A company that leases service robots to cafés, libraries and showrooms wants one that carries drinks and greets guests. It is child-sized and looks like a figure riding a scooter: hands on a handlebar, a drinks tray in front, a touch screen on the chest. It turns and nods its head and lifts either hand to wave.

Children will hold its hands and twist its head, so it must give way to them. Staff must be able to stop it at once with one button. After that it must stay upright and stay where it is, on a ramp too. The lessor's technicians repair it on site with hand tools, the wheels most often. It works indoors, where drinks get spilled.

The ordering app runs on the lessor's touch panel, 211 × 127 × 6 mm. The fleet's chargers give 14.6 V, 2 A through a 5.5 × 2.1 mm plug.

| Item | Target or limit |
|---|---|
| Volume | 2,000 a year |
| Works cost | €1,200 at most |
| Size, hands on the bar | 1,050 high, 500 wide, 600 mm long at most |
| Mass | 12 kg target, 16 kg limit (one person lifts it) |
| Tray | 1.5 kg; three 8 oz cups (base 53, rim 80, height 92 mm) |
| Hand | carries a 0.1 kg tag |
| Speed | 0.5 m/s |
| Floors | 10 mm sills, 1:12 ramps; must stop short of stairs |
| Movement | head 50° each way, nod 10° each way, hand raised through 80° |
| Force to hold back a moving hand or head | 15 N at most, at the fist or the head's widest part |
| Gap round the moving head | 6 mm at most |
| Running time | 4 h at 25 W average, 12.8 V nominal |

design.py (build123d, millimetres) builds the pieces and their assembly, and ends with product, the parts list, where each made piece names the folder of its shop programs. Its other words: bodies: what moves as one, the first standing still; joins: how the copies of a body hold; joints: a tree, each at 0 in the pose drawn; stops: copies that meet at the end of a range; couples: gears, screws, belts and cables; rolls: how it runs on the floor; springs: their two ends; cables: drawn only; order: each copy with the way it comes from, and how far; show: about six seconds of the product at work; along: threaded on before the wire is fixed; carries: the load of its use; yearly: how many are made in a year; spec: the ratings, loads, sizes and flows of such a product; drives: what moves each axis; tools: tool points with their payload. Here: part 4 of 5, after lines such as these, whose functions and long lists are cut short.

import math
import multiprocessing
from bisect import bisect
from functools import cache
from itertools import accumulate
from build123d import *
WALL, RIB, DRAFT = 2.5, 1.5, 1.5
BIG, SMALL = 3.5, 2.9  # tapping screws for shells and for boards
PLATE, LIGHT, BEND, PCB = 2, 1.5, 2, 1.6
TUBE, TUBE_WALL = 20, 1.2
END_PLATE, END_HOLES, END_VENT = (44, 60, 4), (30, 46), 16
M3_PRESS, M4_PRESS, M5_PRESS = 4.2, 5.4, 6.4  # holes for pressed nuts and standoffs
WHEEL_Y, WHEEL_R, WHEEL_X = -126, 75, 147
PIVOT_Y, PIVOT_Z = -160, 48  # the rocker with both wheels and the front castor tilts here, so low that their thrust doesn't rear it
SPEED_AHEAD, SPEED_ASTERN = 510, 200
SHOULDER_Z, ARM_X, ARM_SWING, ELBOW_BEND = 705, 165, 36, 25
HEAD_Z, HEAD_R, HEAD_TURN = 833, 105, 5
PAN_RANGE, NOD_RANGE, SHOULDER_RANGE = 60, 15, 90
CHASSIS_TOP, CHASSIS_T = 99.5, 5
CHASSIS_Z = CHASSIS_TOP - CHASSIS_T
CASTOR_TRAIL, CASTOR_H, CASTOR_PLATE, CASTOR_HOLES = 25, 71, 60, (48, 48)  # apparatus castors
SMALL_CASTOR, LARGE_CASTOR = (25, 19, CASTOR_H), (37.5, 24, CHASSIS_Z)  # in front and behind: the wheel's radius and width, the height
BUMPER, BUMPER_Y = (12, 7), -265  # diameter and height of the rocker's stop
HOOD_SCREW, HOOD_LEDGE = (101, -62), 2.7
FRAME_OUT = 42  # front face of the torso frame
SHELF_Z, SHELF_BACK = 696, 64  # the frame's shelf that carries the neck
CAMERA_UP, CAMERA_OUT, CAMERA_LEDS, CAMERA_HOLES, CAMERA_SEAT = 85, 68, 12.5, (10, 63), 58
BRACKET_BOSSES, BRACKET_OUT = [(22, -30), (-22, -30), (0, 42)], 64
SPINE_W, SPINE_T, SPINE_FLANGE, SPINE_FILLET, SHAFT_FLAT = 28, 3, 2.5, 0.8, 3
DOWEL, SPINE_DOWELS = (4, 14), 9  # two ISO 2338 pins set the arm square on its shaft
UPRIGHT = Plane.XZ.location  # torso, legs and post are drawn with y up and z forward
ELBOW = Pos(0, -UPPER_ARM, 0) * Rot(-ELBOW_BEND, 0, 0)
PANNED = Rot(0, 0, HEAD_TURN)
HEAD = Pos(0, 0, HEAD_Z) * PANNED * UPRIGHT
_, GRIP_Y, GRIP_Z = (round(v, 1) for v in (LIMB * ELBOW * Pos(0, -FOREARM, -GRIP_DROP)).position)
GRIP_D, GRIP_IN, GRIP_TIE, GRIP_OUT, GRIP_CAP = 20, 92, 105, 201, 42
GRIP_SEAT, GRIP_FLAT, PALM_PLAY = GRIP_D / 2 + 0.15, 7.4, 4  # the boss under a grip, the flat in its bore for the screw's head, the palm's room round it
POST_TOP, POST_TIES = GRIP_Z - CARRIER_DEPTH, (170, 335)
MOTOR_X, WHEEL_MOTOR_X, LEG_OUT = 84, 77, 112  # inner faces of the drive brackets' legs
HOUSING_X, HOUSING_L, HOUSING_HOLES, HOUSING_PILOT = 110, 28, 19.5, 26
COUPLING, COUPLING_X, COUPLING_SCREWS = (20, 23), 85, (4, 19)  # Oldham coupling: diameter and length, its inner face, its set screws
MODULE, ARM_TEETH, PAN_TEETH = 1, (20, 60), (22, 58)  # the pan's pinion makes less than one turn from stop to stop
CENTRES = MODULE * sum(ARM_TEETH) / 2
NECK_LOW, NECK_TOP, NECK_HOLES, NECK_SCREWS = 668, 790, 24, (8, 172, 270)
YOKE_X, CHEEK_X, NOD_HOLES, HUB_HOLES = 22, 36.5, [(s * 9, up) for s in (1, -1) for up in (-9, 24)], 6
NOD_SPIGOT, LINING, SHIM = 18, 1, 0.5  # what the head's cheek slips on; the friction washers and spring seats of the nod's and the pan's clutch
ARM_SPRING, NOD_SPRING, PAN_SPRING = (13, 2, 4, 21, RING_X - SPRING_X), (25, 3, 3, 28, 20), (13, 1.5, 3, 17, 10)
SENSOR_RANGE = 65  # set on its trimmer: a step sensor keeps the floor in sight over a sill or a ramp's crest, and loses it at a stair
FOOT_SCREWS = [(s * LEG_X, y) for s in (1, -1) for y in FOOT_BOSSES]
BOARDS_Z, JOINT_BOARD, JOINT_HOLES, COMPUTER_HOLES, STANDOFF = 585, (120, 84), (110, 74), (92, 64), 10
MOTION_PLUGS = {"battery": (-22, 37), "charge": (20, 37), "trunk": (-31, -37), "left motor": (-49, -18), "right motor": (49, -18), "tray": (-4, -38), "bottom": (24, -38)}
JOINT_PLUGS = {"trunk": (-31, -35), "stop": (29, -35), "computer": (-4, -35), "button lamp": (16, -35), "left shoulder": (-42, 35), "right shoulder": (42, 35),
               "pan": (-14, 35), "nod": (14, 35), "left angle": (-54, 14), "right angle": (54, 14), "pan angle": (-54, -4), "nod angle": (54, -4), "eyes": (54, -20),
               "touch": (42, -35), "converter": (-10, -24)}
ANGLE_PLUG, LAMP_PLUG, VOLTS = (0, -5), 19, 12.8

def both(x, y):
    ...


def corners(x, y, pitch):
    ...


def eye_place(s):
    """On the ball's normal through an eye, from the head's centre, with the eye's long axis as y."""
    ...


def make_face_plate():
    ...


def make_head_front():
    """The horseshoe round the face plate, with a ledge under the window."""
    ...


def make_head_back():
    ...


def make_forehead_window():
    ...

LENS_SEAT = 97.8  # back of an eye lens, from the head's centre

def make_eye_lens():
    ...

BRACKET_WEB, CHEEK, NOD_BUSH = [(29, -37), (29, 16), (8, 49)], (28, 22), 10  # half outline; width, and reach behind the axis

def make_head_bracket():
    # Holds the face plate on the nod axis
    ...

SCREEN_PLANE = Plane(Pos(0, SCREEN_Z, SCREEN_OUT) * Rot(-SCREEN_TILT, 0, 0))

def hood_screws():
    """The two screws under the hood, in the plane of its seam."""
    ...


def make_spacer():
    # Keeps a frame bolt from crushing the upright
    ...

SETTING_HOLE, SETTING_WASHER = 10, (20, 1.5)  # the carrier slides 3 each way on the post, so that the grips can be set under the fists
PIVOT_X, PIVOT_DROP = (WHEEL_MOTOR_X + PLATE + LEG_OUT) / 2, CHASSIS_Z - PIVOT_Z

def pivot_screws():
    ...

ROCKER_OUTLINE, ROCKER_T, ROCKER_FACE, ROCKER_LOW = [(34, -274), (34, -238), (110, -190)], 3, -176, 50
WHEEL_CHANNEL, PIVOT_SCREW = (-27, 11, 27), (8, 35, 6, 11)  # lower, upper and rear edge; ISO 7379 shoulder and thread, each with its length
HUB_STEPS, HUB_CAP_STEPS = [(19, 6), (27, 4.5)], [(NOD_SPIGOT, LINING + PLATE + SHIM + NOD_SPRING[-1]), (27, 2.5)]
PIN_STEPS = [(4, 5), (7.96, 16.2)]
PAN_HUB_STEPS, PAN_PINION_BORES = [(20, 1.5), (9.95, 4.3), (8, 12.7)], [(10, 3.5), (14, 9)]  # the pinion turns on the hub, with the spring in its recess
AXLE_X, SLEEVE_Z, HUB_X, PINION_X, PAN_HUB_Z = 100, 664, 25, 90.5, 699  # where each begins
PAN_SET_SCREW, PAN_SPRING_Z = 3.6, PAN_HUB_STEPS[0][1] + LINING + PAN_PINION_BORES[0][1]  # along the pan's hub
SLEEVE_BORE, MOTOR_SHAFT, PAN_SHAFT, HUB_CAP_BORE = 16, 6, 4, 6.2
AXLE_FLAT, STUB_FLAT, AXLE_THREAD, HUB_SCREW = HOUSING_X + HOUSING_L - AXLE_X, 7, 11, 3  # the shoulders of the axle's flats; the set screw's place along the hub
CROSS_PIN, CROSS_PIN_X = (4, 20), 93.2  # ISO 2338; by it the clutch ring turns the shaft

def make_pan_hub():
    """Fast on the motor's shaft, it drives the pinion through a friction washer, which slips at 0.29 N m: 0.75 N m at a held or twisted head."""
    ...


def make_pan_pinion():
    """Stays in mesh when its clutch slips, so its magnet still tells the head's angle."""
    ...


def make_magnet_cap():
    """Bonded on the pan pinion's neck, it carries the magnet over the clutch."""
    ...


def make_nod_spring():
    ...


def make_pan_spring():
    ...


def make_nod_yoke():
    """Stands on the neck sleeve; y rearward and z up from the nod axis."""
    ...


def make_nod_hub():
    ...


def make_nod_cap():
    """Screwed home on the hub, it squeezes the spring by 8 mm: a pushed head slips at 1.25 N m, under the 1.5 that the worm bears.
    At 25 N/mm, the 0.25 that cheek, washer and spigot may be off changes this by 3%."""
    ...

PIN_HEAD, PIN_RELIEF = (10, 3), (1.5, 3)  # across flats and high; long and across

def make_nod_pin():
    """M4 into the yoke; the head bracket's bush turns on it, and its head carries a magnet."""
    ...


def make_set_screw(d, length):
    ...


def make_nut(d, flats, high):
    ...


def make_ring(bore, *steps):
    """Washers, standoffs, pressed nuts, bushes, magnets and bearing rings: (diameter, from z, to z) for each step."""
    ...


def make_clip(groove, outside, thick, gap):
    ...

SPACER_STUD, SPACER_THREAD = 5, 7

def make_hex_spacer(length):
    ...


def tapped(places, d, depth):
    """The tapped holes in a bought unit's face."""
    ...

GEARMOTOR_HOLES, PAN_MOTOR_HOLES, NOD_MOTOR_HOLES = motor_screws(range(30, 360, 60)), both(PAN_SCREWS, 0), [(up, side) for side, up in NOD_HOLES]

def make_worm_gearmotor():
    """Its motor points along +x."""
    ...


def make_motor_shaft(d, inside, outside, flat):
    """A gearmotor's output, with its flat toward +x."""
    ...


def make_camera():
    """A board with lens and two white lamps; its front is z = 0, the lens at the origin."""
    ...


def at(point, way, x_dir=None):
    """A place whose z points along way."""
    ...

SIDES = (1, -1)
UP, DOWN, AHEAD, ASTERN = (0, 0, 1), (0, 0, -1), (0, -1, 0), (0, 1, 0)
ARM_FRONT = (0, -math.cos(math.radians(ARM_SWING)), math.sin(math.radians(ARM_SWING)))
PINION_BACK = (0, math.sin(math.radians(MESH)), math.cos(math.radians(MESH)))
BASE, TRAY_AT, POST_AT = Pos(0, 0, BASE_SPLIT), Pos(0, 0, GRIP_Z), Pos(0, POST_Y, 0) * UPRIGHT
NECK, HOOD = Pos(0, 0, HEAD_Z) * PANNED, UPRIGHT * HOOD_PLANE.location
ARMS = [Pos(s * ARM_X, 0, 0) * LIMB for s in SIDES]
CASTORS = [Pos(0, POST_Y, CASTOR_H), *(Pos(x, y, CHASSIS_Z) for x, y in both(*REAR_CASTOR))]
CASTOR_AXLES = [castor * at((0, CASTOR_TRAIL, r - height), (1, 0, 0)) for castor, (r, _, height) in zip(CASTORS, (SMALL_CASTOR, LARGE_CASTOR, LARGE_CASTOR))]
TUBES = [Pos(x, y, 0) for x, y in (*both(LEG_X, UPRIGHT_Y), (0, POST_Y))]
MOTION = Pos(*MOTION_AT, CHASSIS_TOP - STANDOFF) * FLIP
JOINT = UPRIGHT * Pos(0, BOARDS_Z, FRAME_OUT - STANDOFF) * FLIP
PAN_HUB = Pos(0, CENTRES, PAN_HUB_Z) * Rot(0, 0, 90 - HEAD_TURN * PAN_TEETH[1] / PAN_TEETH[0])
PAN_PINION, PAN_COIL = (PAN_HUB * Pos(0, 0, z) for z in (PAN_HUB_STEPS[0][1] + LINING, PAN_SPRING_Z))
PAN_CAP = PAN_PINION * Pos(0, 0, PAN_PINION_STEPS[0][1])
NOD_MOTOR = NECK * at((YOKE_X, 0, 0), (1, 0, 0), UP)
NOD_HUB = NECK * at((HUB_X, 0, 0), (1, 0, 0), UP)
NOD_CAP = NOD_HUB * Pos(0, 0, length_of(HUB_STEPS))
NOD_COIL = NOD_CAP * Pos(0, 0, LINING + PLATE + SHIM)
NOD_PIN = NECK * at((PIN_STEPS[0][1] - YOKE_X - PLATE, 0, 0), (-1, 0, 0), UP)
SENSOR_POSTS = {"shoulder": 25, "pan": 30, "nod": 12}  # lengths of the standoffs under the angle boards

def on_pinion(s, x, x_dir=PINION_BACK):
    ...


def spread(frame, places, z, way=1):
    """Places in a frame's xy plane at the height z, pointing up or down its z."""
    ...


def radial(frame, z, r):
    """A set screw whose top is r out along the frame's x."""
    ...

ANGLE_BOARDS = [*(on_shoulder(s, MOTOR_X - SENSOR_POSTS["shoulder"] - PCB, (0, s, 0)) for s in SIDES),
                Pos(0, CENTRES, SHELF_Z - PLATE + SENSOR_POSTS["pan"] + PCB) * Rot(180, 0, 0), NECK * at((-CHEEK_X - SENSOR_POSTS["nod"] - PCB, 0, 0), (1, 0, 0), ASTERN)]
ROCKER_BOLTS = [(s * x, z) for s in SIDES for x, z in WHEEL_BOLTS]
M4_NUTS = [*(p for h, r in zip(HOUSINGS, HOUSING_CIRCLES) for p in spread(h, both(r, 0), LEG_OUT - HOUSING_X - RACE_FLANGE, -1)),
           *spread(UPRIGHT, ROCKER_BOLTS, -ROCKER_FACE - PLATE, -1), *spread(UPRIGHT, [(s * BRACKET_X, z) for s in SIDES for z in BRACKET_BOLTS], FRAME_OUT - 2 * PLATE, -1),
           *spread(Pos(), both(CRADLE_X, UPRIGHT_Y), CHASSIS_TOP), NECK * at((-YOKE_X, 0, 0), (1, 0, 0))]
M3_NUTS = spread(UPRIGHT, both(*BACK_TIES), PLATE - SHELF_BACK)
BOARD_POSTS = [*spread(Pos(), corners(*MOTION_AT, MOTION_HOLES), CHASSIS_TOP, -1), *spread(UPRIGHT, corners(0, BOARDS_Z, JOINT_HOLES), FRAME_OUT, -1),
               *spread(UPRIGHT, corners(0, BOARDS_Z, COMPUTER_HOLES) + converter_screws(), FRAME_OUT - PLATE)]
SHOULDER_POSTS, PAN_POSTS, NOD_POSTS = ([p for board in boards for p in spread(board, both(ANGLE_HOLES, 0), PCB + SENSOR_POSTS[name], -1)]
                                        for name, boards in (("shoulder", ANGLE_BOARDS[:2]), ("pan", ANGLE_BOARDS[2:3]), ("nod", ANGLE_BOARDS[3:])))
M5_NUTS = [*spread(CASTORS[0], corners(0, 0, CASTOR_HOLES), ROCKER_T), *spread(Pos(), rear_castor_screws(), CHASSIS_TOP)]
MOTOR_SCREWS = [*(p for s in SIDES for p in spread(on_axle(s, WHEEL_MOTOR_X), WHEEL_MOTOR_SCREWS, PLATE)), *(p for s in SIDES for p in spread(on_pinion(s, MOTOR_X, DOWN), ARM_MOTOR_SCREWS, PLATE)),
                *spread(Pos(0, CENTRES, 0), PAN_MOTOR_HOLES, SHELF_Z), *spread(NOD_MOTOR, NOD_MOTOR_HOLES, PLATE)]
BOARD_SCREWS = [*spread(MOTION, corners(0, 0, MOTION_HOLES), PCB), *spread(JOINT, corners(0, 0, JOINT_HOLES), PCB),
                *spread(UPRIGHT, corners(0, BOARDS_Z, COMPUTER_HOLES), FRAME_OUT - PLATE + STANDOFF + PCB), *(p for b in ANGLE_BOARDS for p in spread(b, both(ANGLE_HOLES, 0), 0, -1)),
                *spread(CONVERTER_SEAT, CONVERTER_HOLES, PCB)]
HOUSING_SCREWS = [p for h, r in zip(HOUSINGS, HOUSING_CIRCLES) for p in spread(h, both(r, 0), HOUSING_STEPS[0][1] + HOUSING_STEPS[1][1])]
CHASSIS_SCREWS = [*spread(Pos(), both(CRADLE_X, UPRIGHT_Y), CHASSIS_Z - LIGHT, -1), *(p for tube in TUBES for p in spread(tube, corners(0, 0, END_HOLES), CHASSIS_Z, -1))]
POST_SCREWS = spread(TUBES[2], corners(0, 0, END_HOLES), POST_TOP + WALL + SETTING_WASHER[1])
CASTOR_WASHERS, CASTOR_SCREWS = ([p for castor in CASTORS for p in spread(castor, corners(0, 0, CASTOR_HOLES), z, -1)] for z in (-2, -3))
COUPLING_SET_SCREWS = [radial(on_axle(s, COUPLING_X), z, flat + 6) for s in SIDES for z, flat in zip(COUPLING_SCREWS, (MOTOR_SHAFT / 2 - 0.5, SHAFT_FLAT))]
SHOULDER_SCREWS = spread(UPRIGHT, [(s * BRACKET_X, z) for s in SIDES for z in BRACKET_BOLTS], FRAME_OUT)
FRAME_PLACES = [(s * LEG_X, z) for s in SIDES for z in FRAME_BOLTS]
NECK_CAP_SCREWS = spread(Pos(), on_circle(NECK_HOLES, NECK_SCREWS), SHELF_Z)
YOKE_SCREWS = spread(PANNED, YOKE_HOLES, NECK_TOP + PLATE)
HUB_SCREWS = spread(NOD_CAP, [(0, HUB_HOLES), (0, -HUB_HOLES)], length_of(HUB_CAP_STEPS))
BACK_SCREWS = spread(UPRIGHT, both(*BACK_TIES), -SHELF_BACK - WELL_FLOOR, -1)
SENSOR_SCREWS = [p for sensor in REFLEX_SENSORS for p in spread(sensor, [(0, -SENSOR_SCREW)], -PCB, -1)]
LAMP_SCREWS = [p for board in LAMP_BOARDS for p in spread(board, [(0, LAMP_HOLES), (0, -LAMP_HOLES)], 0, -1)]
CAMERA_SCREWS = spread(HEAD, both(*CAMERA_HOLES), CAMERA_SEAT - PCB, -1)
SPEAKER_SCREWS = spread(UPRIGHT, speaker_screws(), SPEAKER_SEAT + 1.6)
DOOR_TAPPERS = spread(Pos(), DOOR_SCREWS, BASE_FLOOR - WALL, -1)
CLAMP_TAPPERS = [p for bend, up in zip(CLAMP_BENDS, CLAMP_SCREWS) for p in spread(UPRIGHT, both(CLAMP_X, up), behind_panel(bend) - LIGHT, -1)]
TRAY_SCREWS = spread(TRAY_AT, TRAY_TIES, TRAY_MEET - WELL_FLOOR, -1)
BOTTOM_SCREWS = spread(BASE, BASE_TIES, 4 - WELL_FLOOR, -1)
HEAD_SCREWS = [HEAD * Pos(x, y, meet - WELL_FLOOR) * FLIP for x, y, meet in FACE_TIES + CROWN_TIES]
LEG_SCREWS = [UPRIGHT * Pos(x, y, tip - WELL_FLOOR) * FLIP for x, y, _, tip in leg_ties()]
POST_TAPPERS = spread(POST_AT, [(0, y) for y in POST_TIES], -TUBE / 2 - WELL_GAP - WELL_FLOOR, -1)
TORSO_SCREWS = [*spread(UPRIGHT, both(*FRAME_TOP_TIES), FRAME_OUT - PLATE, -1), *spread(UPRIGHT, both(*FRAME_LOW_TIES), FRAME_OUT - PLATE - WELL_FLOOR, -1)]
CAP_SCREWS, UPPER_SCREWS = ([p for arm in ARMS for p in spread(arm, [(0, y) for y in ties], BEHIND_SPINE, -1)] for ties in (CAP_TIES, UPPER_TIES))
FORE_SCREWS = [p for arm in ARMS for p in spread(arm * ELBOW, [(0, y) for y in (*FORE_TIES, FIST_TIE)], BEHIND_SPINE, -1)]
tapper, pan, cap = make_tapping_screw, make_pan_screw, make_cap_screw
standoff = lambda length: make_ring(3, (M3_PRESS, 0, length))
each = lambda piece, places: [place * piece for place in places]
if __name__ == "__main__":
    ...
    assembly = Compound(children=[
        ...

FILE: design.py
        PAN_HUB * Pos(0, 0, SHELF_Z - PLATE - PAN_HUB_Z) * make_motor_shaft(4, 5.9, 12, 9),  # Pan motor shaft-1
        PAN_HUB * make_pan_hub(),  # Pan hub-1
        PAN_PINION * Pos(0, 0, -LINING) * make_ring(PAN_PINION_BORES[0][0] + 0.2, (PAN_HUB_STEPS[0][0] - 1, 0, LINING)),  # Pan friction washer-1
        PAN_PINION * make_pan_pinion(),  # Pan pinion-1
        PAN_COIL * make_pan_spring(),  # Pan spring-1
        PAN_COIL * Pos(0, 0, PAN_SPRING[-1]) * make_ring(8.1, (14, 0, SHIM)),  # Pan shim-1
        PAN_COIL * Pos(0, 0, PAN_SPRING[-1] + SHIM) * make_clip(6, 12, 0.7, 5.26),  # Shaft clip-3
        PAN_CAP * make_magnet_cap(),  # Magnet cap-1
        NECK * make_nod_yoke(),  # Nod yoke-1
        NOD_MOTOR * make_worm_gearmotor(),  # Nod motor-1
        NOD_MOTOR * make_motor_shaft(6, 13.9, 14, 12),  # Nod motor shaft-1
        NOD_HUB * make_nod_hub(),  # Nod hub-1
        NOD_CAP * make_ring(NOD_SPIGOT + 0.4, (HUB_STEPS[1][0] - 1, 0, LINING)),  # Friction washer-1
        NOD_COIL * Pos(0, 0, -SHIM) * make_ring(NOD_SPIGOT + 0.1, (25, 0, SHIM)),  # Nod shim-1
        NOD_COIL * make_nod_spring(),  # Nod spring-1
        NOD_CAP * make_nod_cap(),  # Nod cap-1
        Pos(0, 0, NECK_TOP + PLATE) * make_ring(12.7, (SLEEVE_BORE + 0.4, -6, 0), (18, 0, 1.5)),  # Neck grommet-1
        NOD_PIN * make_nod_pin(),  # Nod pin-1
        NECK * at((-CHEEK_X - PLATE, 0, 0), (1, 0, 0)) * make_ring(8.02, (15, -1, 0), (NOD_BUSH, 0, 3)),  # Nod bush-1
        HEAD * make_head_bracket(),  # Head bracket-1
        HEAD * make_face_plate(),  # Face plate-1
        HEAD * make_head_front(),  # Head front-1
        HEAD * make_head_back(),  # Head back-1
        HEAD * make_forehead_window(),  # Forehead window-1
        *each(make_eye_lens(), [HEAD * eye_place(s) * Pos(0, 0, LENS_SEAT) for s in SIDES]),  # Eye lens
        HEAD * Pos(0, CAMERA_UP, CAMERA_SEAT) * make_camera(),  # Camera-1
        *each(make_ring(4, (M4_PRESS, -0.9, 0), (7.9, 0, 2)), M4_NUTS),  # Pressed nut
        *each(make_ring(3, (M3_PRESS, -0.9, 0), (6.3, 0, 1.5)), M3_NUTS),  # Small pressed nut
        *each(make_ring(5, (M5_PRESS, -0.9, 0), (8.7, 0, 2)), M5_NUTS),  # Large pressed nut
        *each(standoff(STANDOFF), BOARD_POSTS),  # Board standoff
        *each(make_hex_spacer(SENSOR_POSTS["shoulder"]), SHOULDER_POSTS),  # Shoulder standoff
        *each(standoff(SENSOR_POSTS["pan"]), PAN_POSTS),  # Pan standoff
        *each(standoff(SENSOR_POSTS["nod"]), NOD_POSTS),  # Short standoff
        *each(pan(3, 6), MOTOR_SCREWS),  # Motor screw
        *each(pan(3, 6), BOARD_SCREWS),  # Board screw
        *each(cap(3, 35), HUB_SCREWS),  # Hub screw
        *each(pan(3, 8), BACK_SCREWS),  # Back screw
        *each(pan(4, 10), CHASSIS_SCREWS),  # Chassis screw
        *each(pan(4, 12), spread(Pos(), pivot_screws(), CHASSIS_TOP)),  # Block screw
        *each(pan(4, 8), spread(UPRIGHT, ROCKER_BOLTS, ROCKER_T - ROCKER_FACE)),  # Rocker screw
        *each(make_ring(5.3, (10, 0, 1)), CASTOR_WASHERS),  # Castor washer
        *each(pan(5, 10), CASTOR_SCREWS),  # Castor screw
        *each(pan(4, 6), SHOULDER_SCREWS),  # Shoulder screw
        *each(pan(4, 10), POST_SCREWS),  # Post screw
        *each(make_ring(4.3, (SETTING_WASHER[0], 0, SETTING_WASHER[1])), spread(TUBES[2], corners(0, 0, END_HOLES), POST_TOP + WALL)),  # Carrier washer
        *each(cap(3, 6), NECK_CAP_SCREWS),  # Neck screw
        *each(cap(3, 8), YOKE_SCREWS),  # Yoke screw
        *each(cap(5, 12), [arm * Pos(0, 0, SPINE_T / 2) for arm in ARMS]),  # Spine screw
        *each(cap(4, 8), HOUSING_SCREWS),  # Housing screw
        *each(cap(5, 30), spread(UPRIGHT, FRAME_PLACES, FRAME_OUT)),  # Frame bolt
        *each(make_spacer(), spread(UPRIGHT, FRAME_PLACES, FRAME_OUT - PLATE - TUBE)),  # Spacer
        *each(make_ring(5.3, (10, 0, 1)), spread(UPRIGHT, FRAME_PLACES, FRAME_OUT - PLATE - TUBE, -1)),  # Frame washer
        *each(make_nut(5, 8, 6.2), spread(UPRIGHT, FRAME_PLACES, FRAME_OUT - PLATE - TUBE - 1, -1)),  # Frame nut
        *each(make_set_screw(4, 6), COUPLING_SET_SCREWS),  # Coupling set screw
        radial(NOD_HUB, HUB_SCREW, 8.5) * make_set_screw(4, 6),  # Hub set screw-1
        *each(make_set_screw(4, 5), [radial(on_pinion(s, PINION_X), 3, 7.5) for s in SIDES]),  # Pinion set screw
        radial(PAN_HUB, PAN_SET_SCREW, 4.5) * make_set_screw(3, 3),  # Small set screw-1
        *each(tapper(SMALL, 9.5), SENSOR_SCREWS),  # Sensor screw
        *each(tapper(SMALL, 9.5), LAMP_SCREWS),  # Lamp screw
        *each(tapper(SMALL, 9.5), CAMERA_SCREWS),  # Camera screw
        *each(tapper(SMALL, 9.5), SPEAKER_SCREWS),  # Speaker screw
        *each(tapper(BIG, 9.5), DOOR_TAPPERS),  # Door screw
        *each(tapper(BIG, 9.5), CLAMP_TAPPERS),  # Clamp screw
        *each(tapper(BIG, 9.5), TRAY_SCREWS),  # Tray screw
        *each(tapper(BIG, 16), BOTTOM_SCREWS),  # Bottom screw
        *each(tapper(BIG, 16), HEAD_SCREWS),  # Head screw
        LEG_SCREWS[-1] * tapper(BIG, 16),  # Hip screw-1
        *each(tapper(BIG, 16), FORE_SCREWS),  # Forearm screw
        *each(tapper(BIG, 22), UPPER_SCREWS),  # Upper arm screw
        *each(tapper(BIG, 22), spread(HEAD, BRACKET_BOSSES, BRACKET_OUT - PLATE, -1)),  # Face screw
        *each(tapper(BIG, 22), spread(HOOD, hood_screws(), -HOOD_LEDGE, -1)),  # Hood screw
        *each(tapper(BIG, 16), spread(TRAY_AT, both(GRIP_TIE, GRIP_Y), 0.15 - GRIP_FLAT)),  # Grip screw
        *each(tapper(BIG, 32), LEG_SCREWS[:-1]),  # Leg screw
        *each(tapper(BIG, 32), TORSO_SCREWS),  # Torso screw
        POST_TAPPERS[0] * tapper(BIG, 32),  # Lower post screw-1
        *each(tapper(BIG, 45), spread(Pos(), FOOT_SCREWS, CHASSIS_Z, -1)),  # Foot screw
        *each(tapper(BIG, 38), CAP_SCREWS),  # Cap screw
        POST_TAPPERS[1] * tapper(BIG, 45),  # Upper post screw-1
    ])


# The product

def copies(name, *numbers):
    return [f"{name}-{n}" for n in numbers]


def run(name, first, count):
    return copies(name, *range(first, first + count))


def made(material, finish, *names, **words):
    return {name: {"folder": name.lower().replace(" ", "_"), "material": material, "finish": finish, **words} for name in names}


def bought(what, *names, **words):
    return {name: {"bought": what, **words} for name in names}


def thread(male, d, pitch, start, end):
    return {"male": male, "d": d, "pitch": pitch, "from": list(start), "to": list(end)}


WHITE, ORANGE, BLACK, BLUE = "#f2f0ec plastic", "#f0552d plastic", "#141416 plastic", "#1418f0 plastic"
WHEEL_MOTOR = "37 mm geared DC motor 12 V 12 W, 60:1, 65 rpm, 1 N m, with spring-applied brake (12 V 1.5 W, 0.02 N m) and two-channel Hall encoder"
ARM_MOTOR = "37 mm geared DC motor 12 V 5 W, 131:1, 23 rpm, 0.75 N m"
PAN_MOTOR = "25 mm geared DC motor 12 V 2 W, 171:1, 27 rpm, 0.22 N m"
WORM_MOTOR = "DC motor with worm gearbox 46 x 32, 12 V 2 W, 6 rpm, 0.8 N m, self-locking"
CASTOR_50, CASTOR_75 = (f"swivel castor, {2 * r:g} mm rubber wheel, {height:g} high, plate 60 x 60" for r, _, height in (SMALL_CASTOR, LARGE_CASTOR))
BEARING, SHOULDER_BEARING, NECK_BEARING = (f"flanged ball bearing {size}" for size in ("F608ZZ, 8 x 22 x 7", "F6901ZZ, 12 x 24 x 6", "F6805ZZ, 25 x 37 x 7"))
pieces = {
    **made("ABS", WHITE, "Face plate", "Head front", "Head back", "Torso front", "Torso back", "Hood", "Tray", "Carrier", "Grip",
           "Left cap front", "Left cap back", "Right cap front", "Right cap back"),
    **made("ABS", ORANGE, "Upper arm front", "Upper arm back", "Forearm front", "Forearm back", "Fist back", "Fist palm", "Legs front", "Legs back", "Foot"),
    **made("ABS", BLACK, "Base cover", "Post front", "Post back", "Button bezel", "Magnet cap"),
    **made("ABS V0", BLACK, "Bottom cover", "Battery door"),
    **made("PC", "#0a0a0e plastic", "Forehead window", "Sensor window"),
    **made("PC", BLUE, "Eye lens", "Chest button"),
    **made("PA6-GF30", "dark grey plastic", "Wheel"),
    **made("TPE", "black rubber", "Tyre"),
    **made("acetal (POM)", "white plastic", "Shoulder gear", "Pan gear"),
    **made("zinc", "zinc", "Clutch ring"),
    **made("foam", "black foam", "Screen gasket", "Battery pad"),
    **made("steel DC01", "zinc steel", "Battery cradle", "Screen clamp", "Nod yoke", "Head bracket"),
    **made("structural steel S355", "zinc steel", "Torso frame", "Left shoulder bracket", "Right shoulder bracket", "Left wheel bracket", "Right wheel bracket"),
    **made("mild steel S235", "zinc steel", "Upright", "Post tube", "End plate", "Spacer"),
    **made("aluminium 5052-H32", "aluminium", "Chassis", "Rocker"),
    **made("aluminium A380", "aluminium", "Arm spine"),
    **made("aluminium 6061-T6", "aluminium", "Bearing housing", "Shoulder housing", "Neck housing", "Neck sleeve", "Nod hub", "Nod cap", "Pivot block"),
    **made("free-cutting steel 11SMnPb30", "blackened steel", "Axle", "Shoulder shaft", "Nod pin", "Pan hub"),
    **made("brass C360", "brass", "Shoulder pinion", "Pan pinion"),
    **made("spring steel", "blackened steel", "Clutch spring", "Nod spring", "Pan spring"),
    **made("FR4", "green", "Motion board", "Joint board", "Angle board", "Lamp board"),
    **bought(WHEEL_MOTOR, "Wheel motor", finish="steel", grams=225, threads=tapped(GEARMOTOR_HOLES, 3, 6)),
    **bought(WHEEL_MOTOR, "Wheel motor shaft", finish="steel", grams=5),
    **bought(ARM_MOTOR, "Shoulder motor", finish="steel", grams=185, threads=tapped(GEARMOTOR_HOLES, 3, 6)),
    **bought(ARM_MOTOR, "Shoulder motor shaft", finish="steel", grams=8),
    **bought(PAN_MOTOR, "Pan motor", finish="steel", grams=88, threads=tapped(PAN_MOTOR_HOLES, 3, 6)),
    **bought(PAN_MOTOR, "Pan motor shaft", finish="steel", grams=2),
    **bought(WORM_MOTOR, "Nod motor", finish="steel", grams=150, threads=tapped(NOD_MOTOR_HOLES, 3, 6)),
    **bought(WORM_MOTOR, "Nod motor shaft", finish="steel", grams=7),
    **bought(CASTOR_50, "Castor plate", "Castor fork", finish="zinc steel", material="steel", grams=55),
    **bought(CASTOR_50, "Castor wheel", finish="dark grey rubber", grams=30),
    **bought(CASTOR_75, "Rear castor plate", finish="zinc steel", material="steel", grams=55),
    **bought(CASTOR_75, "Rear castor fork", finish="zinc steel", material="steel", grams=70),
    **bought(CASTOR_75, "Rear castor wheel", finish="dark grey rubber", grams=70),
    **bought(BEARING, "Bearing outer ring", finish="steel", material="steel", grams=9.5),
    **bought(BEARING, "Bearing inner ring", finish="steel", material="steel", grams=3.5),
    **bought(SHOULDER_BEARING, "Shoulder bearing outer ring", finish="steel", material="steel", grams=8),
    **bought(SHOULDER_BEARING, "Shoulder bearing inner ring", finish="steel", material="steel", grams=3.5),
    **bought(NECK_BEARING, "Neck bearing outer ring", finish="steel", material="steel", grams=16),
    **bought(NECK_BEARING, "Neck bearing inner ring", finish="steel", material="steel", grams=8),
    **bought("flanged plain bush 8 x 10 x 4", "Nod bush", finish="grey plastic", material="acetal (POM)", grams=0.3),
    **bought("flanged plain bush 8 x 10 x 10", "Pivot bush", finish="grey plastic", material="acetal (POM)", grams=0.5),
    **bought("shoulder screw ISO 7379, 8 x 35, M6", "Pivot screw", finish="blackened steel", material="steel", grams=21,
             threads=[thread(True, PIVOT_SCREW[2], 1, (0, 0, -PIVOT_SCREW[1]), (0, 0, -PIVOT_SCREW[1] - PIVOT_SCREW[3]))]),
    **bought("self-adhesive rubber bumper 12 x 7", "Bumper", finish="black rubber", material="rubber", grams=1),
    **bought("Oldham coupling 20 x 23, bores 6 and 8, 1.6 N m, peak 3.2 N m", "Coupling", finish="aluminium", material="aluminium", grams=15,
             threads=[thread(False, 4, 0.7, (COUPLING[0] / 2, 0, z), (2, 0, z)) for z in COUPLING_SCREWS]),
    **bought("fibre friction washer 18.4 x 26 x 1", "Friction washer", finish="#5a4632 plastic", material="phenolic laminate", grams=0.4),
    **bought("fibre friction washer 10.2 x 19 x 1", "Pan friction washer", finish="#5a4632 plastic", material="phenolic laminate", grams=0.3),
    **bought("shim washer DIN 988, 18 x 25 x 0.5", "Nod shim", finish="steel", material="steel", grams=0.9),
    **bought("shim washer DIN 988, 8 x 14 x 0.5", "Pan shim", finish="steel", material="steel", grams=0.4),
    **bought("retaining ring DIN 471, 12 x 1", "Shaft ring", finish="blackened steel", material="spring steel", grams=0.5, flexible=True),
    **bought("retaining ring DIN 471, 25 x 1.2", "Neck ring", finish="blackened steel", material="spring steel", grams=2, flexible=True),
    **bought("LiFePO4 battery 12.8 V 10 Ah with protection board, balancer, thermistor and XT30 socket", "Battery", finish="#2c5fa8 plastic", grams=1100),
    **bought("9 inch touch screen with driver board, 12 V 3 W", "Touch panel", finish="#3fb0dc plastic", material="glass", grams=290),
    **bought("quad-core Android board with WiFi, key inputs and 2 x 3 W amplifier, 12 V 8 W", "Computer", finish="green", grams=75),
    **bought("buck-boost converter module, 9 to 18 V in, 12 V 2 A out", "Converter", finish="green", grams=16),
    **bought("USB camera module with two white lamps and two microphone inputs, 5 V 1 W", "Camera", finish="dark grey plastic", grams=6),

    **bought("loudspeaker 50 mm, 4 ohm 3 W", "Speaker", finish="black plastic", grams=42),
    **bought("electret microphone 6 x 2.7", "Microphone", finish="aluminium", grams=0.3),
    **bought("ultrasonic ranger 40 kHz, 5 V, cans 26 apart", "Base ranger", finish="#0c0c0c plastic", grams=9),
    **bought("ultrasonic ranger 40 kHz, 5 V, cans 32 apart", "Tray ranger", finish="#0c0c0c plastic", grams=9),
    **bought(f"infrared reflex sensor module, 5 V, adjustable from 20 to 100 mm, set to {SENSOR_RANGE} mm", "Reflex sensor", finish="black plastic", grams=2),
    **bought("in-line connector pair, keyed, 12 ways, 2.5 pitch", "Bottom plug", finish="black plastic", grams=4),
    **bought("in-line connector pair, keyed, 7 ways, 2.5 pitch", "Tray plug", finish="black plastic", grams=3),
    **bought("in-line connector pair, keyed, 2 ways, 2.5 pitch", "Speaker plug", finish="black plastic", grams=1),
    **bought("emergency stop button 16 mm, latching, normally closed, 24 V 3 A", "Stop button", finish="red plastic", grams=20, threads=[thread(True, 16, 1, (0, 0, 0), (0, 0, -13))]),
    **bought("panel nut M16 x 1", "Stop button nut", finish="black plastic", grams=1, threads=[thread(False, 16, 1, (0, 0, 0), (0, 0, 4))]),
    **bought("sealed panel fuse holder with 5 x 20 fuse, 10 A", "Fuse holder", finish="black plastic", grams=7, threads=[thread(True, 12, 1, (0, 0, 0), (0, 0, -11))]),
    **bought("panel nut M12 x 1", "Fuse holder nut", finish="black plastic", grams=1, threads=[thread(False, 12, 1, (0, 0, 0), (0, 0, 3))]),
    **bought("silicone splash boot for a 21 x 15 rocker", "Splash boot", finish="clear", material="silicone", grams=1.2),
    **bought("rubber cap for a 10 mm flange", "Splash cap", finish="black rubber", material="rubber", grams=0.4),
    **bought("grommet for a 20 mm hole", "Grommet", finish="black rubber", material="rubber", grams=2),
    **bought("push-in grommet for a 16 mm hole", "Neck grommet", finish="black rubber", material="rubber", grams=0.7),
    **bought("self-adhesive cable clip 13 x 13", "Cable clip", finish="black plastic", grams=0.6),
    **bought("ribbed plug for 20 x 20 tube", "Tube plug", finish="black plastic", material="HDPE", grams=2),
    **bought("capacitive touch module 15 x 11, 5 V", "Touch sensor", finish="green", grams=0.6),
    **bought("diametric sensor magnet 6 x 2.5", "Magnet", finish="steel", grams=0.5),
    **bought("large washer ISO 7093 M4", "Axle washer", finish="zinc steel", material="steel", grams=0.8),
    **bought("penny washer 4.3 x 20 x 1.5", "Carrier washer", finish="zinc steel", material="steel", grams=3.5),
    **bought("SWITCH rocker", "Main switch"),
    **bought("JACK 5.5x2.1", "Charge socket"),
    **bought("ISO4035 M8x1", "Socket nut"),
    **bought("ISO7040 M5", "Frame nut"),
    **bought("ISO7040 M6", "Pivot nut"),
    **bought("ISO7089 M8", "Spring washer"),
    **bought("ISO7089 M5", "Frame washer", "Castor washer"),
    **bought(f"ISO2338 {CROSS_PIN[0]}x{CROSS_PIN[1]}", "Cross pin"),
    **bought(f"ISO2338 {DOWEL[0]}x{DOWEL[1]}", "Spine dowel"),
    **bought("DIN6799 6", "Shaft clip"),
    **bought("CLINCH M5", "Large pressed nut"),
    **bought("CLINCH M4", "Pressed nut"),
    **bought("CLINCH M3", "Small pressed nut"),
    **bought(f"STANDOFF M3x{STANDOFF}", "Board standoff"),
    **bought(f"hexagon spacer M3 x {SENSOR_POSTS['shoulder']}, male and female", "Shoulder standoff", finish="brass", material="brass", grams=5,
             threads=[thread(True, 3, 0.5, (0, 0, 0), (0, 0, -SPACER_STUD)), thread(False, 3, 0.5, (0, 0, SENSOR_POSTS["shoulder"]), (0, 0, SENSOR_POSTS["shoulder"] - SPACER_THREAD))]),
    **bought(f"STANDOFF M3x{SENSOR_POSTS['pan']}", "Pan standoff"),
    **bought(f"STANDOFF M3x{SENSOR_POSTS['nod']}", "Short standoff"),
    **bought("ISO7045 M3x6", "Motor screw", "Board screw"),
    **bought("ISO7045 M3x8", "Back screw"),
    **bought("ISO4762 M3x35", "Hub screw"),
    **bought("ISO7045 M4x6", "Shoulder screw"),
    **bought("ISO7045 M4x8", "Rocker screw"),
    **bought("ISO7045 M4x10", "Axle screw", "Chassis screw", "Post screw"),
    **bought("ISO7045 M4x12", "Block screw"),
    **bought("ISO7045 M5x10", "Castor screw"),
    **bought("ISO4762 M3x6", "Neck screw"),
    **bought("ISO4762 M3x8", "Yoke screw"),
    **bought("ISO4762 M5x12", "Spine screw"),
    **bought("ISO4762 M4x8", "Housing screw"),
    **bought("ISO4762 M5x30", "Frame bolt"),
    **bought("ISO4026 M4x6", "Coupling set screw", "Hub set screw"),
    **bought("ISO4026 M4x5", "Pinion set screw"),
    **bought("ISO4026 M3x3", "Small set screw"),
    **bought("TAPPING 2.9x9.5", "Sensor screw", "Lamp screw", "Camera screw", "Speaker screw"),
    **bought("TAPPING 3.5x9.5", "Door screw", "Clamp screw", "Tray screw"),
    **bought("TAPPING 3.5x16", "Bottom screw", "Head screw", "Hip screw", "Grip screw", "Forearm screw"),
    **bought("TAPPING 3.5x22", "Upper arm screw", "Face screw", "Hood screw"),
    **bought("TAPPING 3.5x32", "Leg screw", "Torso screw", "Lower post screw"),
    **bought("TAPPING 3.5x38", "Cap screw"),
    **bought("TAPPING 3.5x45", "Upper post screw", "Foot screw"),
}
pieces["Nod pin"]["threads"] = [thread(True, 4, 0.7, (0, 0, 0), (0, 0, PIN_STEPS[0][1] - PIN_RELIEF[0]))]

ARM_SHELLS = ["Arm spine", "Upper arm front", "Upper arm back", "Forearm front", "Forearm back", "Fist back", "Fist palm"]
HANDS = [(1, 1, "left"), (2, -1, "right")]  # number of the copies, side, name


def nth(n, *names):
    return [f"{name}-{n}" for name in names]


def pair(name, n):
    """The n-th two copies."""
    return run(name, 2 * n - 1, 2)


def along(frame, way=(0, 0, 1), length=1):
    """A direction of a frame, as the product sees it."""
    return [round(v * length, 4) for v in (frame * Pos(way)).position - frame.position]


def point(frame, *local):
    return [round(v, 2) for v in (frame * Pos(local or (0, 0, 0))).position]


WHEEL_BRACKETS, SHOULDER_BRACKETS = (nth(1, f"Left {name} bracket", f"Right {name} bracket") for name in ("wheel", "shoulder"))
# Number, name, the body that carries it, and the copies of its plate, fork and wheel
CASTOR_ENDS = [(n, end, body, nth(copy, *(f"{kind} {part}" for part in ("plate", "fork", "wheel"))))
               for n, end, body, kind, copy in ((1, "front", "rocker", "Castor", 1), (2, "left rear", "base", "Rear castor", 1), (3, "right rear", "base", "Rear castor", 2))]
# A shoulder gear is listed with its arm, the pan hub with its pinion and the nod hub with the head, but each stays behind when its clutch slips
bodies = {
    "base": ["Chassis-1"],
    "rocker": ["Rocker-1", "Castor plate-1", *WHEEL_BRACKETS, *run("Motor screw", 1, 8), *run("Pressed nut", 9, 4),
               *(copy for name in ("Wheel motor", "Bearing housing", "Pivot screw", "Pivot nut") for copy in pair(name, 1)),
               *(copy for name in ("Bearing outer ring", "Housing screw", "Pressed nut", "Rocker screw", "Large pressed nut", "Castor washer", "Castor screw") for copy in run(name, 1, 4))],
    **{f"{side} wheel": [*nth(n, "Wheel", "Tyre", "Axle", "Axle washer", "Axle screw", "Coupling", "Wheel motor shaft"), *pair("Coupling set screw", n), *pair("Bearing inner ring", n)]
       for n, _, side in HANDS},
    **{f"{end} {part}": [copy] for _, end, _, parts in CASTOR_ENDS for part, copy in zip(("fork", "wheel"), parts[1:])},
    **{f"{side} arm": [*nth(n, "Shoulder shaft", "Shoulder gear", "Cross pin", "Clutch ring", "Clutch spring", "Spring washer", "Shaft clip", "Shaft ring", "Magnet", "Spine screw", *ARM_SHELLS),
                       *nth(1, f"{side.title()} cap front", f"{side.title()} cap back"), *run("Forearm screw", 3 * n - 2, 3),
                       *(copy for name in ("Shoulder bearing inner ring", "Spine dowel", "Cap screw", "Upper arm screw") for copy in pair(name, n))] for n, _, side in HANDS},
    **{f"{side} pinion": nth(n, "Shoulder pinion", "Shoulder motor shaft", "Pinion set screw") for n, _, side in HANDS},
    "neck": [*nth(1, "Neck sleeve", "Neck ring", "Neck grommet", "Pan gear", "Nod yoke", "Nod motor", "Nod pin"), *pair("Neck bearing inner ring", 1), *run("Yoke screw", 1, 4),
             *run("Motor screw", 19, 4), "Magnet-4", "Pressed nut-19"],
    "pan pinion": [*nth(1, "Pan pinion", "Pan motor shaft", "Pan hub", "Small set screw", "Pan friction washer", "Pan spring", "Pan shim", "Magnet cap"), "Shaft clip-3", "Magnet-3"],
    "head": [*nth(1, "Face plate", "Head front", "Head back", "Forehead window", "Camera", "Head bracket", "Nod bush"), "Angle board-4",
             *nth(1, "Nod hub", "Hub set screw", "Friction washer", "Nod shim", "Nod spring", "Nod cap", "Nod motor shaft"), *pair("Microphone", 2),
             *(copy for name in ("Eye lens", "Lamp board", "Hub screw", "Camera screw", "Short standoff") for copy in pair(name, 1)),
             *pair("Board screw", 10), *run("Lamp screw", 1, 4), *run("Face screw", 1, 3), *run("Head screw", 1, 6)],
}


def join(how, names, *hosts):
    """Joins each copy to its host, or all to one."""
    return [[name, hosts[k * len(hosts) // len(names)], how] for k, name in enumerate(names)]


joins = [
    *join("weld", run("End plate", 1, 4), *pair("Upright", 1), "Post tube-1", "Post tube-1"),
    *join("press", [*pair("Pressed nut", 9), *run("Large pressed nut", 5, 8), *run("Board standoff", 1, 4)], "Chassis-1"),
    *(entry for first in (1, 9) for entry in join("press", run("Pressed nut", first, 8), *WHEEL_BRACKETS, *SHOULDER_BRACKETS)),
    *join("press", run("Large pressed nut", 1, 4), "Rocker-1"),
    *join("press", [*pair("Small pressed nut", 1), *run("Board standoff", 5, 10), *pair("Pan standoff", 1)], "Torso frame-1"),
    *join("press", ["Pressed nut-19", "Neck grommet-1"], "Nod yoke-1", "Neck sleeve-1"),
    # Bushes, plugs and the boot are sold to a tight fit, and are drawn as fitted
    *join("press", pair("Tube plug", 1), *pair("Upright", 1)),
    *join("press", run("Pivot bush", 1, 4), *pair("Pivot block", 1)),
    *join("press", nth(1, "Splash boot", "Splash cap"), *nth(1, "Main switch", "Charge socket")),
    *join("press", [*pair("Short standoff", 1), "Nod bush-1"], "Head bracket-1"),
    # Outer rings are a transition fit; their flanges hold them in the bore
    *join("press", run("Bearing outer ring", 1, 4), *pair("Bearing housing", 1)),
    *join("press", run("Shoulder bearing outer ring", 1, 4), *pair("Shoulder housing", 1)),
    *join("press", pair("Neck bearing outer ring", 1), "Neck housing-1"),
    # Inner rings are a light push fit between shoulders and rings, and pins are m6 in H7
    *(entry for names in (pair("Cross pin", 1), run("Spine dowel", 1, 4), run("Shoulder bearing inner ring", 1, 4)) for entry in join("press", names, *pair("Shoulder shaft", 1))),
    *join("press", run("Bearing inner ring", 1, 4), *pair("Axle", 1)),
    *join("press", pair("Neck bearing inner ring", 1), "Neck sleeve-1"),
    *join("overmould", pair("Tyre", 1), *pair("Wheel", 1)),
    *(entry for name in ("Shaft clip", "Shaft ring") for entry in join("snap", pair(name, 1), *pair("Shoulder shaft", 1))),
    *join("snap", ["Neck ring-1", "Shaft clip-3", "Main switch-1", "Grommet-1"], "Neck sleeve-1", "Pan hub-1", "Base cover-1", "Chassis-1"),
    *join("glue", run("Magnet", 1, 4), *pair("Shoulder shaft", 1), "Magnet cap-1", "Nod pin-1"),
    *join("glue", nth(1, "Friction washer", "Pan friction washer", "Magnet cap"), *nth(1, "Nod hub", "Pan hub", "Pan pinion")),
    # Pads, bumper, clips, in-line plugs, touch sensors and the screen's foam are stuck on by their own tape
    *join("glue", [*pair("Battery pad", 1), "Bumper-1", *run("Cable clip", 1, 5)], "Chassis-1"),
    *join("glue", [*run("Cable clip", 6, 4), "Bottom plug-1"], "Bottom cover-1"),
    *join("glue", ["Cable clip-10", "Touch sensor-1", "Tray plug-1"], "Upright-1", "Chest button-1", "Carrier-1"),
    *join("glue", pair("Speaker plug", 1), *pair("Upright", 1)),
    *join("glue", run("Sensor window", 1, 3), "Tray-1"),
    *join("glue", ["Base ranger-1", "Tray ranger-1", "Forehead window-1", "Screen gasket-1"], "Bottom cover-1", "Tray-1", "Head front-1", "Torso front-1"),
    *join("glue", ["Button bezel-1", *pair("Microphone", 1), *run("Touch sensor", 2, 4)], "Torso front-1"),
    *join("glue", ["Chest button-1", "Touch panel-1"], "Button bezel-1", "Screen gasket-1"),
    *join("glue", [*pair("Eye lens", 1), *pair("Microphone", 2)], "Face plate-1"),
]


def hinge(name, on, moves, place, axis, *limits):
    return {"name": name, "type": "hinge", "on": on, "moves": moves, "at": list(place), "axis": list(axis), **({"range": list(limits)} if limits else {})}


ACROSS, FORWARD_SWING = (1, 0, 0), (-1, 0, 0)
# The rocker tilts until its plate meets the bumper, or the corner of a wheel's bracket the chassis: 7 and 8.4 degrees.
# A 1 in 12 ramp takes 4.1 of them at its foot or its crest; a 10 mm sill takes 5.4 under the front castor and 8 under the tyres.
# The rear castors mount that sill with 43 N of the drives' 59, and would hold back 58 before the front castor lifted.
BUMPER_EDGE = Vector(PIVOT_Y - BUMPER_Y + BUMPER[0] / 2, PIVOT_DROP - BUMPER[1])
LEG_CORNER = Vector(WHEEL_Y + WHEEL_CHANNEL[2] - PIVOT_Y, WHEEL_R + WHEEL_CHANNEL[1] - PIVOT_Z)
NOSE_UP, NOSE_DOWN = (round(math.degrees(math.asin(level / corner.length) - math.atan2(corner.Y, corner.X)), 2)
                      for corner, level in ((BUMPER_EDGE, CASTOR_H + ROCKER_T - PIVOT_Z), (LEG_CORNER, PIVOT_DROP)))
joints = [
    {**hinge("rocker", "base", "rocker", (0, PIVOT_Y, PIVOT_Z), ACROSS, NOSE_UP, NOSE_DOWN), "holds_by": "load"},
    *(hinge(f"{side} wheel", "rocker", f"{side} wheel", (s * WHEEL_X, WHEEL_Y, WHEEL_R), ACROSS) for _, s, side in HANDS),
    *(hinge(f"{end} swivel", body, f"{end} fork", point(CASTORS[n - 1], 0, 0, -10), UP) for n, end, body, _ in CASTOR_ENDS),
    *(hinge(f"{end} castor", f"{end} fork", f"{end} wheel", point(CASTOR_AXLES[n - 1]), ACROSS) for n, end, *_ in CASTOR_ENDS),
    *(hinge(f"{side} shoulder", "base", f"{side} arm", (s * (HOUSING_X + HOUSING_L / 2), 0, SHOULDER_Z), FORWARD_SWING, 0, SHOULDER_RANGE) for _, s, side in HANDS),
    *(hinge(f"{side} pinion", "base", f"{side} pinion", (s * MOTOR_X, 0, SHOULDER_Z - CENTRES), FORWARD_SWING) for _, s, side in HANDS),
    hinge("pan", "base", "neck", (0, 0, SHELF_Z - 14), UP, -PAN_RANGE - HEAD_TURN, PAN_RANGE - HEAD_TURN),
    hinge("pan pinion", "base", "pan pinion", (0, CENTRES, SHELF_Z - PLATE), UP),
    hinge("nod", "neck", "head", (0, 0, HEAD_Z), along(PANNED, ACROSS), -NOD_RANGE, NOD_RANGE),
]
stops = [{"joint": "rocker", "at": NOSE_UP, "between": nth(1, "Rocker", "Bumper")}, {"joint": "rocker", "at": NOSE_DOWN, "between": [WHEEL_BRACKETS[0], "Chassis-1"]}]

ARM_RATIO, PAN_RATIO = (-gear / pinion for pinion, gear in (ARM_TEETH, PAN_TEETH))
couples = [
    *({"follows": f"{side} pinion", "drive": f"{side} shoulder", "ratio": ARM_RATIO, "between": nth(n, "Shoulder pinion", "Shoulder gear")} for n, _, side in HANDS),
    {"follows": "pan pinion", "drive": "pan", "ratio": PAN_RATIO, "between": nth(1, "Pan pinion", "Pan gear")},
]
# The peaks of shoulders, pan and nod are what their clutches pass
drives = [
    *({"joint": f"{side} wheel", "by": nth(n, "Wheel motor", "Wheel motor shaft"), "rated": 1, "peak": 2.2, "speed": round(math.degrees(SPEED_AHEAD / WHEEL_R)), "brake": True}
      for n, _, side in HANDS),
    *({"joint": f"{side} shoulder", "by": nth(n, "Shoulder motor", "Shoulder motor shaft"), "rated": 2, "peak": 3, "speed": 45} for n, _, side in HANDS),
    {"joint": "pan", "by": nth(1, "Pan motor", "Pan motor shaft"), "rated": 0.5, "peak": 0.75, "speed": 60},
    {"joint": "nod", "by": nth(1, "Nod motor", "Nod motor shaft"), "rated": 0.8, "peak": 1.25, "speed": 30},
]


# Order of assembly. Set screws, the nod pin and machine screws take medium threadlocker; the post's and the back's screws,
# which clamp a moulding, have a nylon patch instead and are tightened to 0.5 N m

def put(names, way=None, travel=60):
    return {"put": [names] if isinstance(names, str) else names, **({"from": list(way), "travel": travel} if way else {})}


def lead(names, *moves):
    """Put in along several straight moves, listed from its place outward."""
    return {"put": [names] if isinstance(names, str) else names, "path": [list(move) for move in moves]}


def group(name, *steps):
    return {"group": name, "steps": list(steps)}


def races(n, bearing):
    return nth(n, f"{bearing} outer ring", f"{bearing} inner ring")


def cartridge(shaft, housing, bearing, numbers, way):
    """The shaft stands on the anvil and takes one bearing, then the housing, with that bearing's flange backed.
    A sleeve that bears on both its rings presses the other one home, so no force goes through the balls."""
    first, last = (races(k, bearing) for k in numbers)
    return [put(shaft), *(put(names, way, 90) for names in (first, housing, last))]


def wheel_drive(n, s, side):
    out, inward = (s, 0, 0), (-s, 0, 0)
    return [
        group(f"{side} axle", *cartridge(*nth(n, "Axle", "Bearing housing"), "Bearing", (2 * n - 1, 2 * n), out), put(f"Coupling-{n}", inward), put(f"Coupling set screw-{2 * n}", DOWN)),
        group(f"{side} tyred wheel", put(f"Wheel-{n}"), put(f"Tyre-{n}", out, 40)),
        group(f"{side} pivot", put(f"Pivot block-{n}"), put(f"Pivot bush-{2 * n - 1}", inward, 20), put(f"Pivot bush-{2 * n}", out, 20)),
        group(f"{side} wheel drive", put(WHEEL_BRACKETS[n - 1]), put(pair("Pressed nut", n), inward), put(pair("Pressed nut", n + 4), ASTERN, 90),
              put(nth(n, "Wheel motor", "Wheel motor shaft"), inward), put(run("Motor screw", 4 * n - 3, 4), out), put(f"@{side} axle", out), put(pair("Housing screw", n), out),
              put(f"Coupling set screw-{2 * n - 1}", DOWN)),
    ]


def castor_steps(n):
    return [put(names, DOWN, 110) for names in (CASTOR_ENDS[n - 1][-1], run("Castor washer", 4 * n - 3, 4), run("Castor screw", 4 * n - 3, 4))]


def shoulder_drive(n, s, side):
    out, inward = (s, 0, 0), (-s, 0, 0)
    return [
        group(f"{side} shaft", *cartridge(*nth(n, "Shoulder shaft", "Shoulder housing"), "Shoulder bearing", (2 * n, 2 * n - 1), inward), put(f"Shaft ring-{n}", inward),
              put(f"Shoulder gear-{n}", inward), put([f"Cross pin-{n}", *pair("Spine dowel", n)], ARM_FRONT), *(put(copy, inward) for copy in nth(n, "Clutch ring", "Clutch spring", "Spring washer")),
              put(f"Shaft clip-{n}", ARM_FRONT, 50), put(f"Magnet-{n}", inward, 20)),
        group(f"{side} shoulder drive", put(SHOULDER_BRACKETS[n - 1]), put(pair("Pressed nut", n + 2), inward), put(pair("Pressed nut", n + 6), ASTERN, 80),
              put(pair("Shoulder standoff", n), inward), put(nth(n, "Shoulder motor", "Shoulder motor shaft"), inward), put(run("Motor screw", 4 * n + 5, 4), out),
              put(f"@{side} shaft", UP, 70), put(pair("Housing screw", n + 2), out, 80), put(f"Shoulder pinion-{n}", out), put(f"Pinion set screw-{n}", PINION_BACK),
              put(f"Angle board-{n}", inward), put(pair("Board screw", n + 6), inward)),
    ]


def arm_shells(n, side):
    arm, cap = ARMS[n - 1], f"{side.title()} cap"
    front, back, fore, palm = (along(frame, (0, 0, way)) for frame in (arm, arm * ELBOW) for way in (1, -1))
    return [
        put(f"Arm spine-{n}", front), put(f"Spine screw-{n}", front),
        put(f"Forearm front-{n}", fore), put(f"Forearm back-{n}", palm), put(f"Fist back-{n}", fore), put(f"Fist palm-{n}", palm), put(run("Forearm screw", 3 * n - 2, 3), palm),
        lead(f"Upper arm front-{n}", along(arm, length=2.5), along(arm, (0, 18, 60))), put(f"Upper arm back-{n}", back), put(pair("Upper arm screw", n), back),
        put(f"{cap} front-1", front, 80), put(f"{cap} back-1", back, 80), put(pair("Cap screw", n), back, 100),
    ]


FACING, BEHIND, HEAD_LEFT, HEAD_RIGHT = (along(PANNED, way) for way in (AHEAD, ASTERN, (1, 0, 0), (-1, 0, 0)))
INTO_CHEST = along(UPRIGHT * SCREEN_PLANE.location, DOWN)
order = [
    # Base
    *(group(f"{side} upright", put(f"End plate-{n}"), put(f"Upright-{n}", UP), put(f"Tube plug-{n}", UP)) for n, _, side in HANDS),
    group("post", put("End plate-3"), put("Post tube-1", UP), put("End plate-4", UP)),
    *(step for hand in HANDS for step in wheel_drive(*hand)),
    group("rocker", put("Rocker-1"), put(run("Large pressed nut", 1, 4), UP),
          *(step for n, _, side in HANDS for step in (put(f"@{side} wheel drive", ASTERN, 110), put(pair("Rocker screw", n), AHEAD, 110))),
          *castor_steps(1)),
    group("deck", put("Base cover-1"), put(nth(1, "Main switch", "Charge socket", "Fuse holder"), UP), put(nth(1, "Socket nut", "Fuse holder nut"), DOWN),
          put(nth(1, "Splash boot", "Splash cap"), UP)),
    group("bottom", put("Bottom cover-1"), put(run("Reflex sensor", 1, 8), UP), put(run("Sensor screw", 1, 8), UP), put(["Base ranger-1", "Bottom plug-1", *run("Cable clip", 6, 4)], UP)),
    put("Chassis-1"), put([*pair("Pressed nut", 9), *run("Large pressed nut", 5, 8), *run("Board standoff", 1, 4), "Grommet-1"], UP), put([*run("Cable clip", 1, 5), "Bumper-1"], DOWN),
    *(put(name, UP) for name in ("@left upright", "@right upright", "@post")), put(run("Chassis screw", 3, 12), DOWN, 110),
    *(put(f"@{side} pivot", DOWN) for *_, side in HANDS), put(run("Block screw", 1, 4), UP), *castor_steps(2), *castor_steps(3),
    put("Motion board-1", DOWN, 110), put(run("Board screw", 1, 4), DOWN, 110),
    put(pair("Battery pad", 1), DOWN, 110), put("Battery-1", DOWN, 110), put("Battery cradle-1", DOWN, 110), put(pair("Chassis screw", 1), DOWN, 110),
    put("@deck", UP, 560), put("Post front-1", AHEAD), put("Post back-1", ASTERN), put(nth(1, "Lower post screw", "Upper post screw"), ASTERN, 70),
    put(pair("Foot", 1), UP, 530), put(run("Foot screw", 1, 4), DOWN, 140),
    # The wearing parts go in after the deck: the rocker with both motors drops out by its two pivot screws, and a wheel comes off with every cover on
    put("@rocker", DOWN, 110), *(put(f"Pivot {part}-{n}", (s * way, 0, 0)) for n, s, _ in HANDS for part, way in (("screw", 1), ("nut", -1))),
    put("@bottom", DOWN, 100), put(run("Bottom screw", 1, 8), DOWN, 100), put("Battery door-1", DOWN), put(run("Door screw", 1, 4), DOWN),
    *(put(name, (s, 0, 0)) for n, s, side in HANDS for name in (f"@{side} tyred wheel", *nth(n, "Axle washer", "Axle screw"))),
    # Legs
    put("Cable clip-10", (-1, 0, 0)), put("Legs front-1", AHEAD, 110), put("Legs back-1", ASTERN, 110), put([*run("Leg screw", 1, 4), "Hip screw-1"], ASTERN, 160),
    # Frame with neck and shoulders
    *(step for hand in HANDS for step in shoulder_drive(*hand)),
    group("neck bearing", put("Neck housing-1"), put(races(2, "Neck bearing"), UP, 20)),  # the lower one follows the sleeve, so that the anvil reaches this one
    group("sleeve", put("Neck sleeve-1"), put("Pan gear-1", DOWN)),
    group("yoke", put("Nod yoke-1"), put("Pressed nut-19", HEAD_LEFT)),
    group("nod hub", put("Nod hub-1"), put("Friction washer-1", HEAD_LEFT)),
    group("frame", put("Torso frame-1"), put(run("Board standoff", 5, 4), AHEAD), put(run("Board standoff", 9, 6), ASTERN, 120), put(pair("Pan standoff", 1), DOWN, 220),
          lead(pair("Small pressed nut", 1), (0, -4, 0), (0, 0, -200)), put("@neck bearing", DOWN, 220), put(run("Neck screw", 1, 3), UP),
          put(nth(1, "Pan motor", "Pan motor shaft"), DOWN, 220), put(pair("Motor screw", 9), UP), put("Pan hub-1", UP), put("Small set screw-1", along(PAN_HUB, ACROSS)),
          *(put(copy, UP) for copy in nth(1, "Pan friction washer", "Pan pinion", "Pan spring", "Pan shim")), lead("Shaft clip-3", along(PAN_HUB, ACROSS, -11), (0, 0, 40)),
          put("Magnet cap-1", UP), put("Magnet-3", UP), put("@sleeve", UP, 90), put(races(1, "Neck bearing"), DOWN, 180), put("Neck ring-1", DOWN, 180),
          put("Angle board-3", UP, 80), put(pair("Board screw", 9), UP, 80),
          put("@yoke", UP), put(run("Yoke screw", 1, 4), UP, 120), put("Neck grommet-1", UP, 120), lead(nth(1, "Nod motor", "Nod motor shaft"), along(PANNED, ACROSS, -15), (0, 0, 70)),
          put(run("Motor screw", 19, 4), HEAD_LEFT), put("@nod hub", HEAD_LEFT), put("Hub set screw-1", UP, 80),
          *(put(f"@{side} shoulder drive", (s, 0, 0), 120) for _, s, side in HANDS), put(run("Shoulder screw", 1, 4), AHEAD),
          put("Joint board-1", ASTERN, 110), put(run("Board screw", 5, 4), ASTERN, 110),
          put(nth(1, "Computer", "Converter"), AHEAD), put([*run("Board screw", 9, 4), *pair("Board screw", 11)], AHEAD)),
    put("@frame", UP, 140), put(run("Frame bolt", 1, 4), AHEAD), *(put(run(name, 1, 4), ASTERN, 100) for name in ("Spacer", "Frame washer", "Frame nut")), put(pair("Speaker plug", 1), ASTERN, 100),
    # Head
    group("head bracket", put("Head bracket-1"), put("Nod bush-1", HEAD_RIGHT), put(pair("Short standoff", 1), HEAD_LEFT, 30)),
    group("face", put("Face plate-1"), *(put(f"Eye lens-{n}", along(HEAD * eye_place(s), DOWN), 110) for n, s, _ in HANDS), put([*pair("Lamp board", 1), *pair("Microphone", 2), "Camera-1"], BEHIND, 100),
          put([*run("Lamp screw", 1, 4), *pair("Camera screw", 1)], BEHIND, 100), put("@head bracket", BEHIND, 100), put(run("Face screw", 1, 3), BEHIND, 120)),
    group("crown", put("Head front-1"), put("Forehead window-1", FACING, 100)),
    put("@face", along(HEAD, (0, 0.4, 0.92)), 130), *(put(names, HEAD_LEFT) for names in ("Nod shim-1", "Nod spring-1", "Nod cap-1", pair("Hub screw", 1))),
    *(put(names, HEAD_RIGHT) for names in ("Nod pin-1", "Magnet-4", "Angle board-4", pair("Board screw", 10))),
    put("@crown", FACING, 130), put("Head back-1", BEHIND, 130), put(run("Head screw", 1, 6), BEHIND, 170),
    # Arms, then the carrier: with the fists on its grips it is slid until they lie free, and screwed fast from above
    *(step for n, _, side in HANDS for step in arm_shells(n, side)),
    group("carrier", put("Carrier-1"), put("Tray plug-1", UP)),
    lead("@carrier", (0, 0, 20), (0, -240, 0)), *(put(f"Grip-{n}", (s, 0, 0), 120) for n, s, _ in HANDS), put(pair("Grip screw", 1), UP),
    put(run("Carrier washer", 1, 4), UP), put(run("Post screw", 1, 4), UP),
    group("tray", put("Tray-1"), put(run("Sensor window", 1, 3), DOWN), put(run("Reflex sensor", 9, 3), DOWN), put(run("Sensor screw", 9, 3), DOWN), lead("Tray ranger-1", (0, 13, 0), (0, 0, -40))),
    lead("@tray", (0, 0, 40), (0, -240, 0)), put(run("Tray screw", 1, 6), DOWN),
    # Torso
    group("button", put("Button bezel-1"), put("Chest button-1", ASTERN, 20), put("Touch sensor-1", ASTERN, 20)),
    group("chest", put("Torso front-1"), put("@button", AHEAD, 20), put(["Lamp board-3", *pair("Microphone", 1), *run("Touch sensor", 2, 4)], ASTERN, 140), put(pair("Lamp screw", 3), ASTERN, 140),
          put("Screen gasket-1", INTO_CHEST, 140), put("Touch panel-1", INTO_CHEST, 140), put(pair("Screen clamp", 1), ASTERN, 140), put(run("Clamp screw", 1, 4), ASTERN, 140)),
    group("back", put("Torso back-1"), put(pair("Speaker", 1), AHEAD, 140), put(run("Speaker screw", 1, 4), AHEAD, 140), put("Stop button-1", ASTERN), put("Stop button nut-1", AHEAD, 160),
          put("Hood-1", along(HOOD)), lead(pair("Hood screw", 1), along(HOOD, DOWN, 26), (0, -120, 0))),
    # The chest is plugged in while it stands 130 off, over the tray, with the computer's sockets open; the back likewise, 160 off
    lead("@chest", (0, -130, 0), (0, -210, 120)), put(pair("Torso screw", 1), ASTERN, 160), put("@back", ASTERN, 160), put([*pair("Torso screw", 2), *pair("Back screw", 1)], ASTERN, 170),
]


# Wiring

def cable(d, colour, *route):
    """Straight runs between corners, joined by round bends. A name in the route is the body that carries the corners after it."""
    body, corners = "base", []
    for item in route:
        if isinstance(item, str):
            body = item
        else:
            corners.append((body, Vector(item)))
    ways = [(b - a).normalized() for (_, a), (_, b) in zip(corners, corners[1:])]
    through = [(*corners[0], ways[0])]
    for (body, corner), a, b in zip(corners[1:], ways, ways[1:]):
        back = max(3.4 * d * math.tan(math.radians(a.get_angle(b)) / 2), 2)
        through += [(body, corner - a * back, a), (body, corner + b * back, b)]
    through.append((*corners[-1], ways[-1]))
    return {"d": d, "finish": f"{colour} plastic", "through": [[body, [round(v, 2) for v in p], [round(v, 3) for v in way]] for body, p, way in through]}


def twin(d, *route):
    """A red and a black core side by side along one route."""
    corners = [Vector(item) for item in route if not isinstance(item, str)]
    ways = [(b - a).normalized() for a, b in zip(corners, corners[1:])]
    sides = [(Vector(1, 0, 0) - ways[0] * ways[0].X).normalized()]
    for a, b in zip(ways, ways[1:]):
        sides.append(sides[-1] - (a + b) * (sides[-1].dot(b) / (1 + a.dot(b))))
    mitres = [sides[0], *(side - a * (side.dot(a + b) / (1 + a.dot(b))) for side, a, b in zip(sides, ways, ways[1:])), sides[-1]]
    cores = []
    for colour, off in (("red", d / 2), ("black", -d / 2)):
        shifted = (corner + mitre * off for corner, mitre in zip(corners, mitres))
        cores.append(cable(d, colour, *(item if isinstance(item, str) else next(shifted) for item in route)))
    return cores


def motion_plug(name, z, pin=0):
    """A socket of the motion board, and the corner at the height z under it."""
    x, y, top = point(MOTION, *MOTION_PLUGS[name], PCB)
    return (x + pin, y, top), (x + pin, y, z)


def joint_plug(name, y, pin=0):
    """A socket of the joint board, and the corner at y behind it."""
    x, top, z = point(JOINT, *JOINT_PLUGS[name], PCB)
    return (x + pin, top, z), (x + pin, y, z)


def computer_socket(x, up, y):
    return (x, PLATE - FRAME_OUT - STANDOFF - 8, BOARDS_Z + up * 31), (x, y, BOARDS_Z + up * 31)


def into(frame, x, y, z, way):
    """The last corner of a cable, and its end at (x, y, z) in a part's frame; way leads from the end to the corner."""
    return point(frame, x + way[0], y + way[1], z + way[2]), point(frame, x, y, z)


def angle_plug(n, run_in):
    return into(ANGLE_BOARDS[n], *ANGLE_PLUG, -1.1, (0, -run_in, 0))
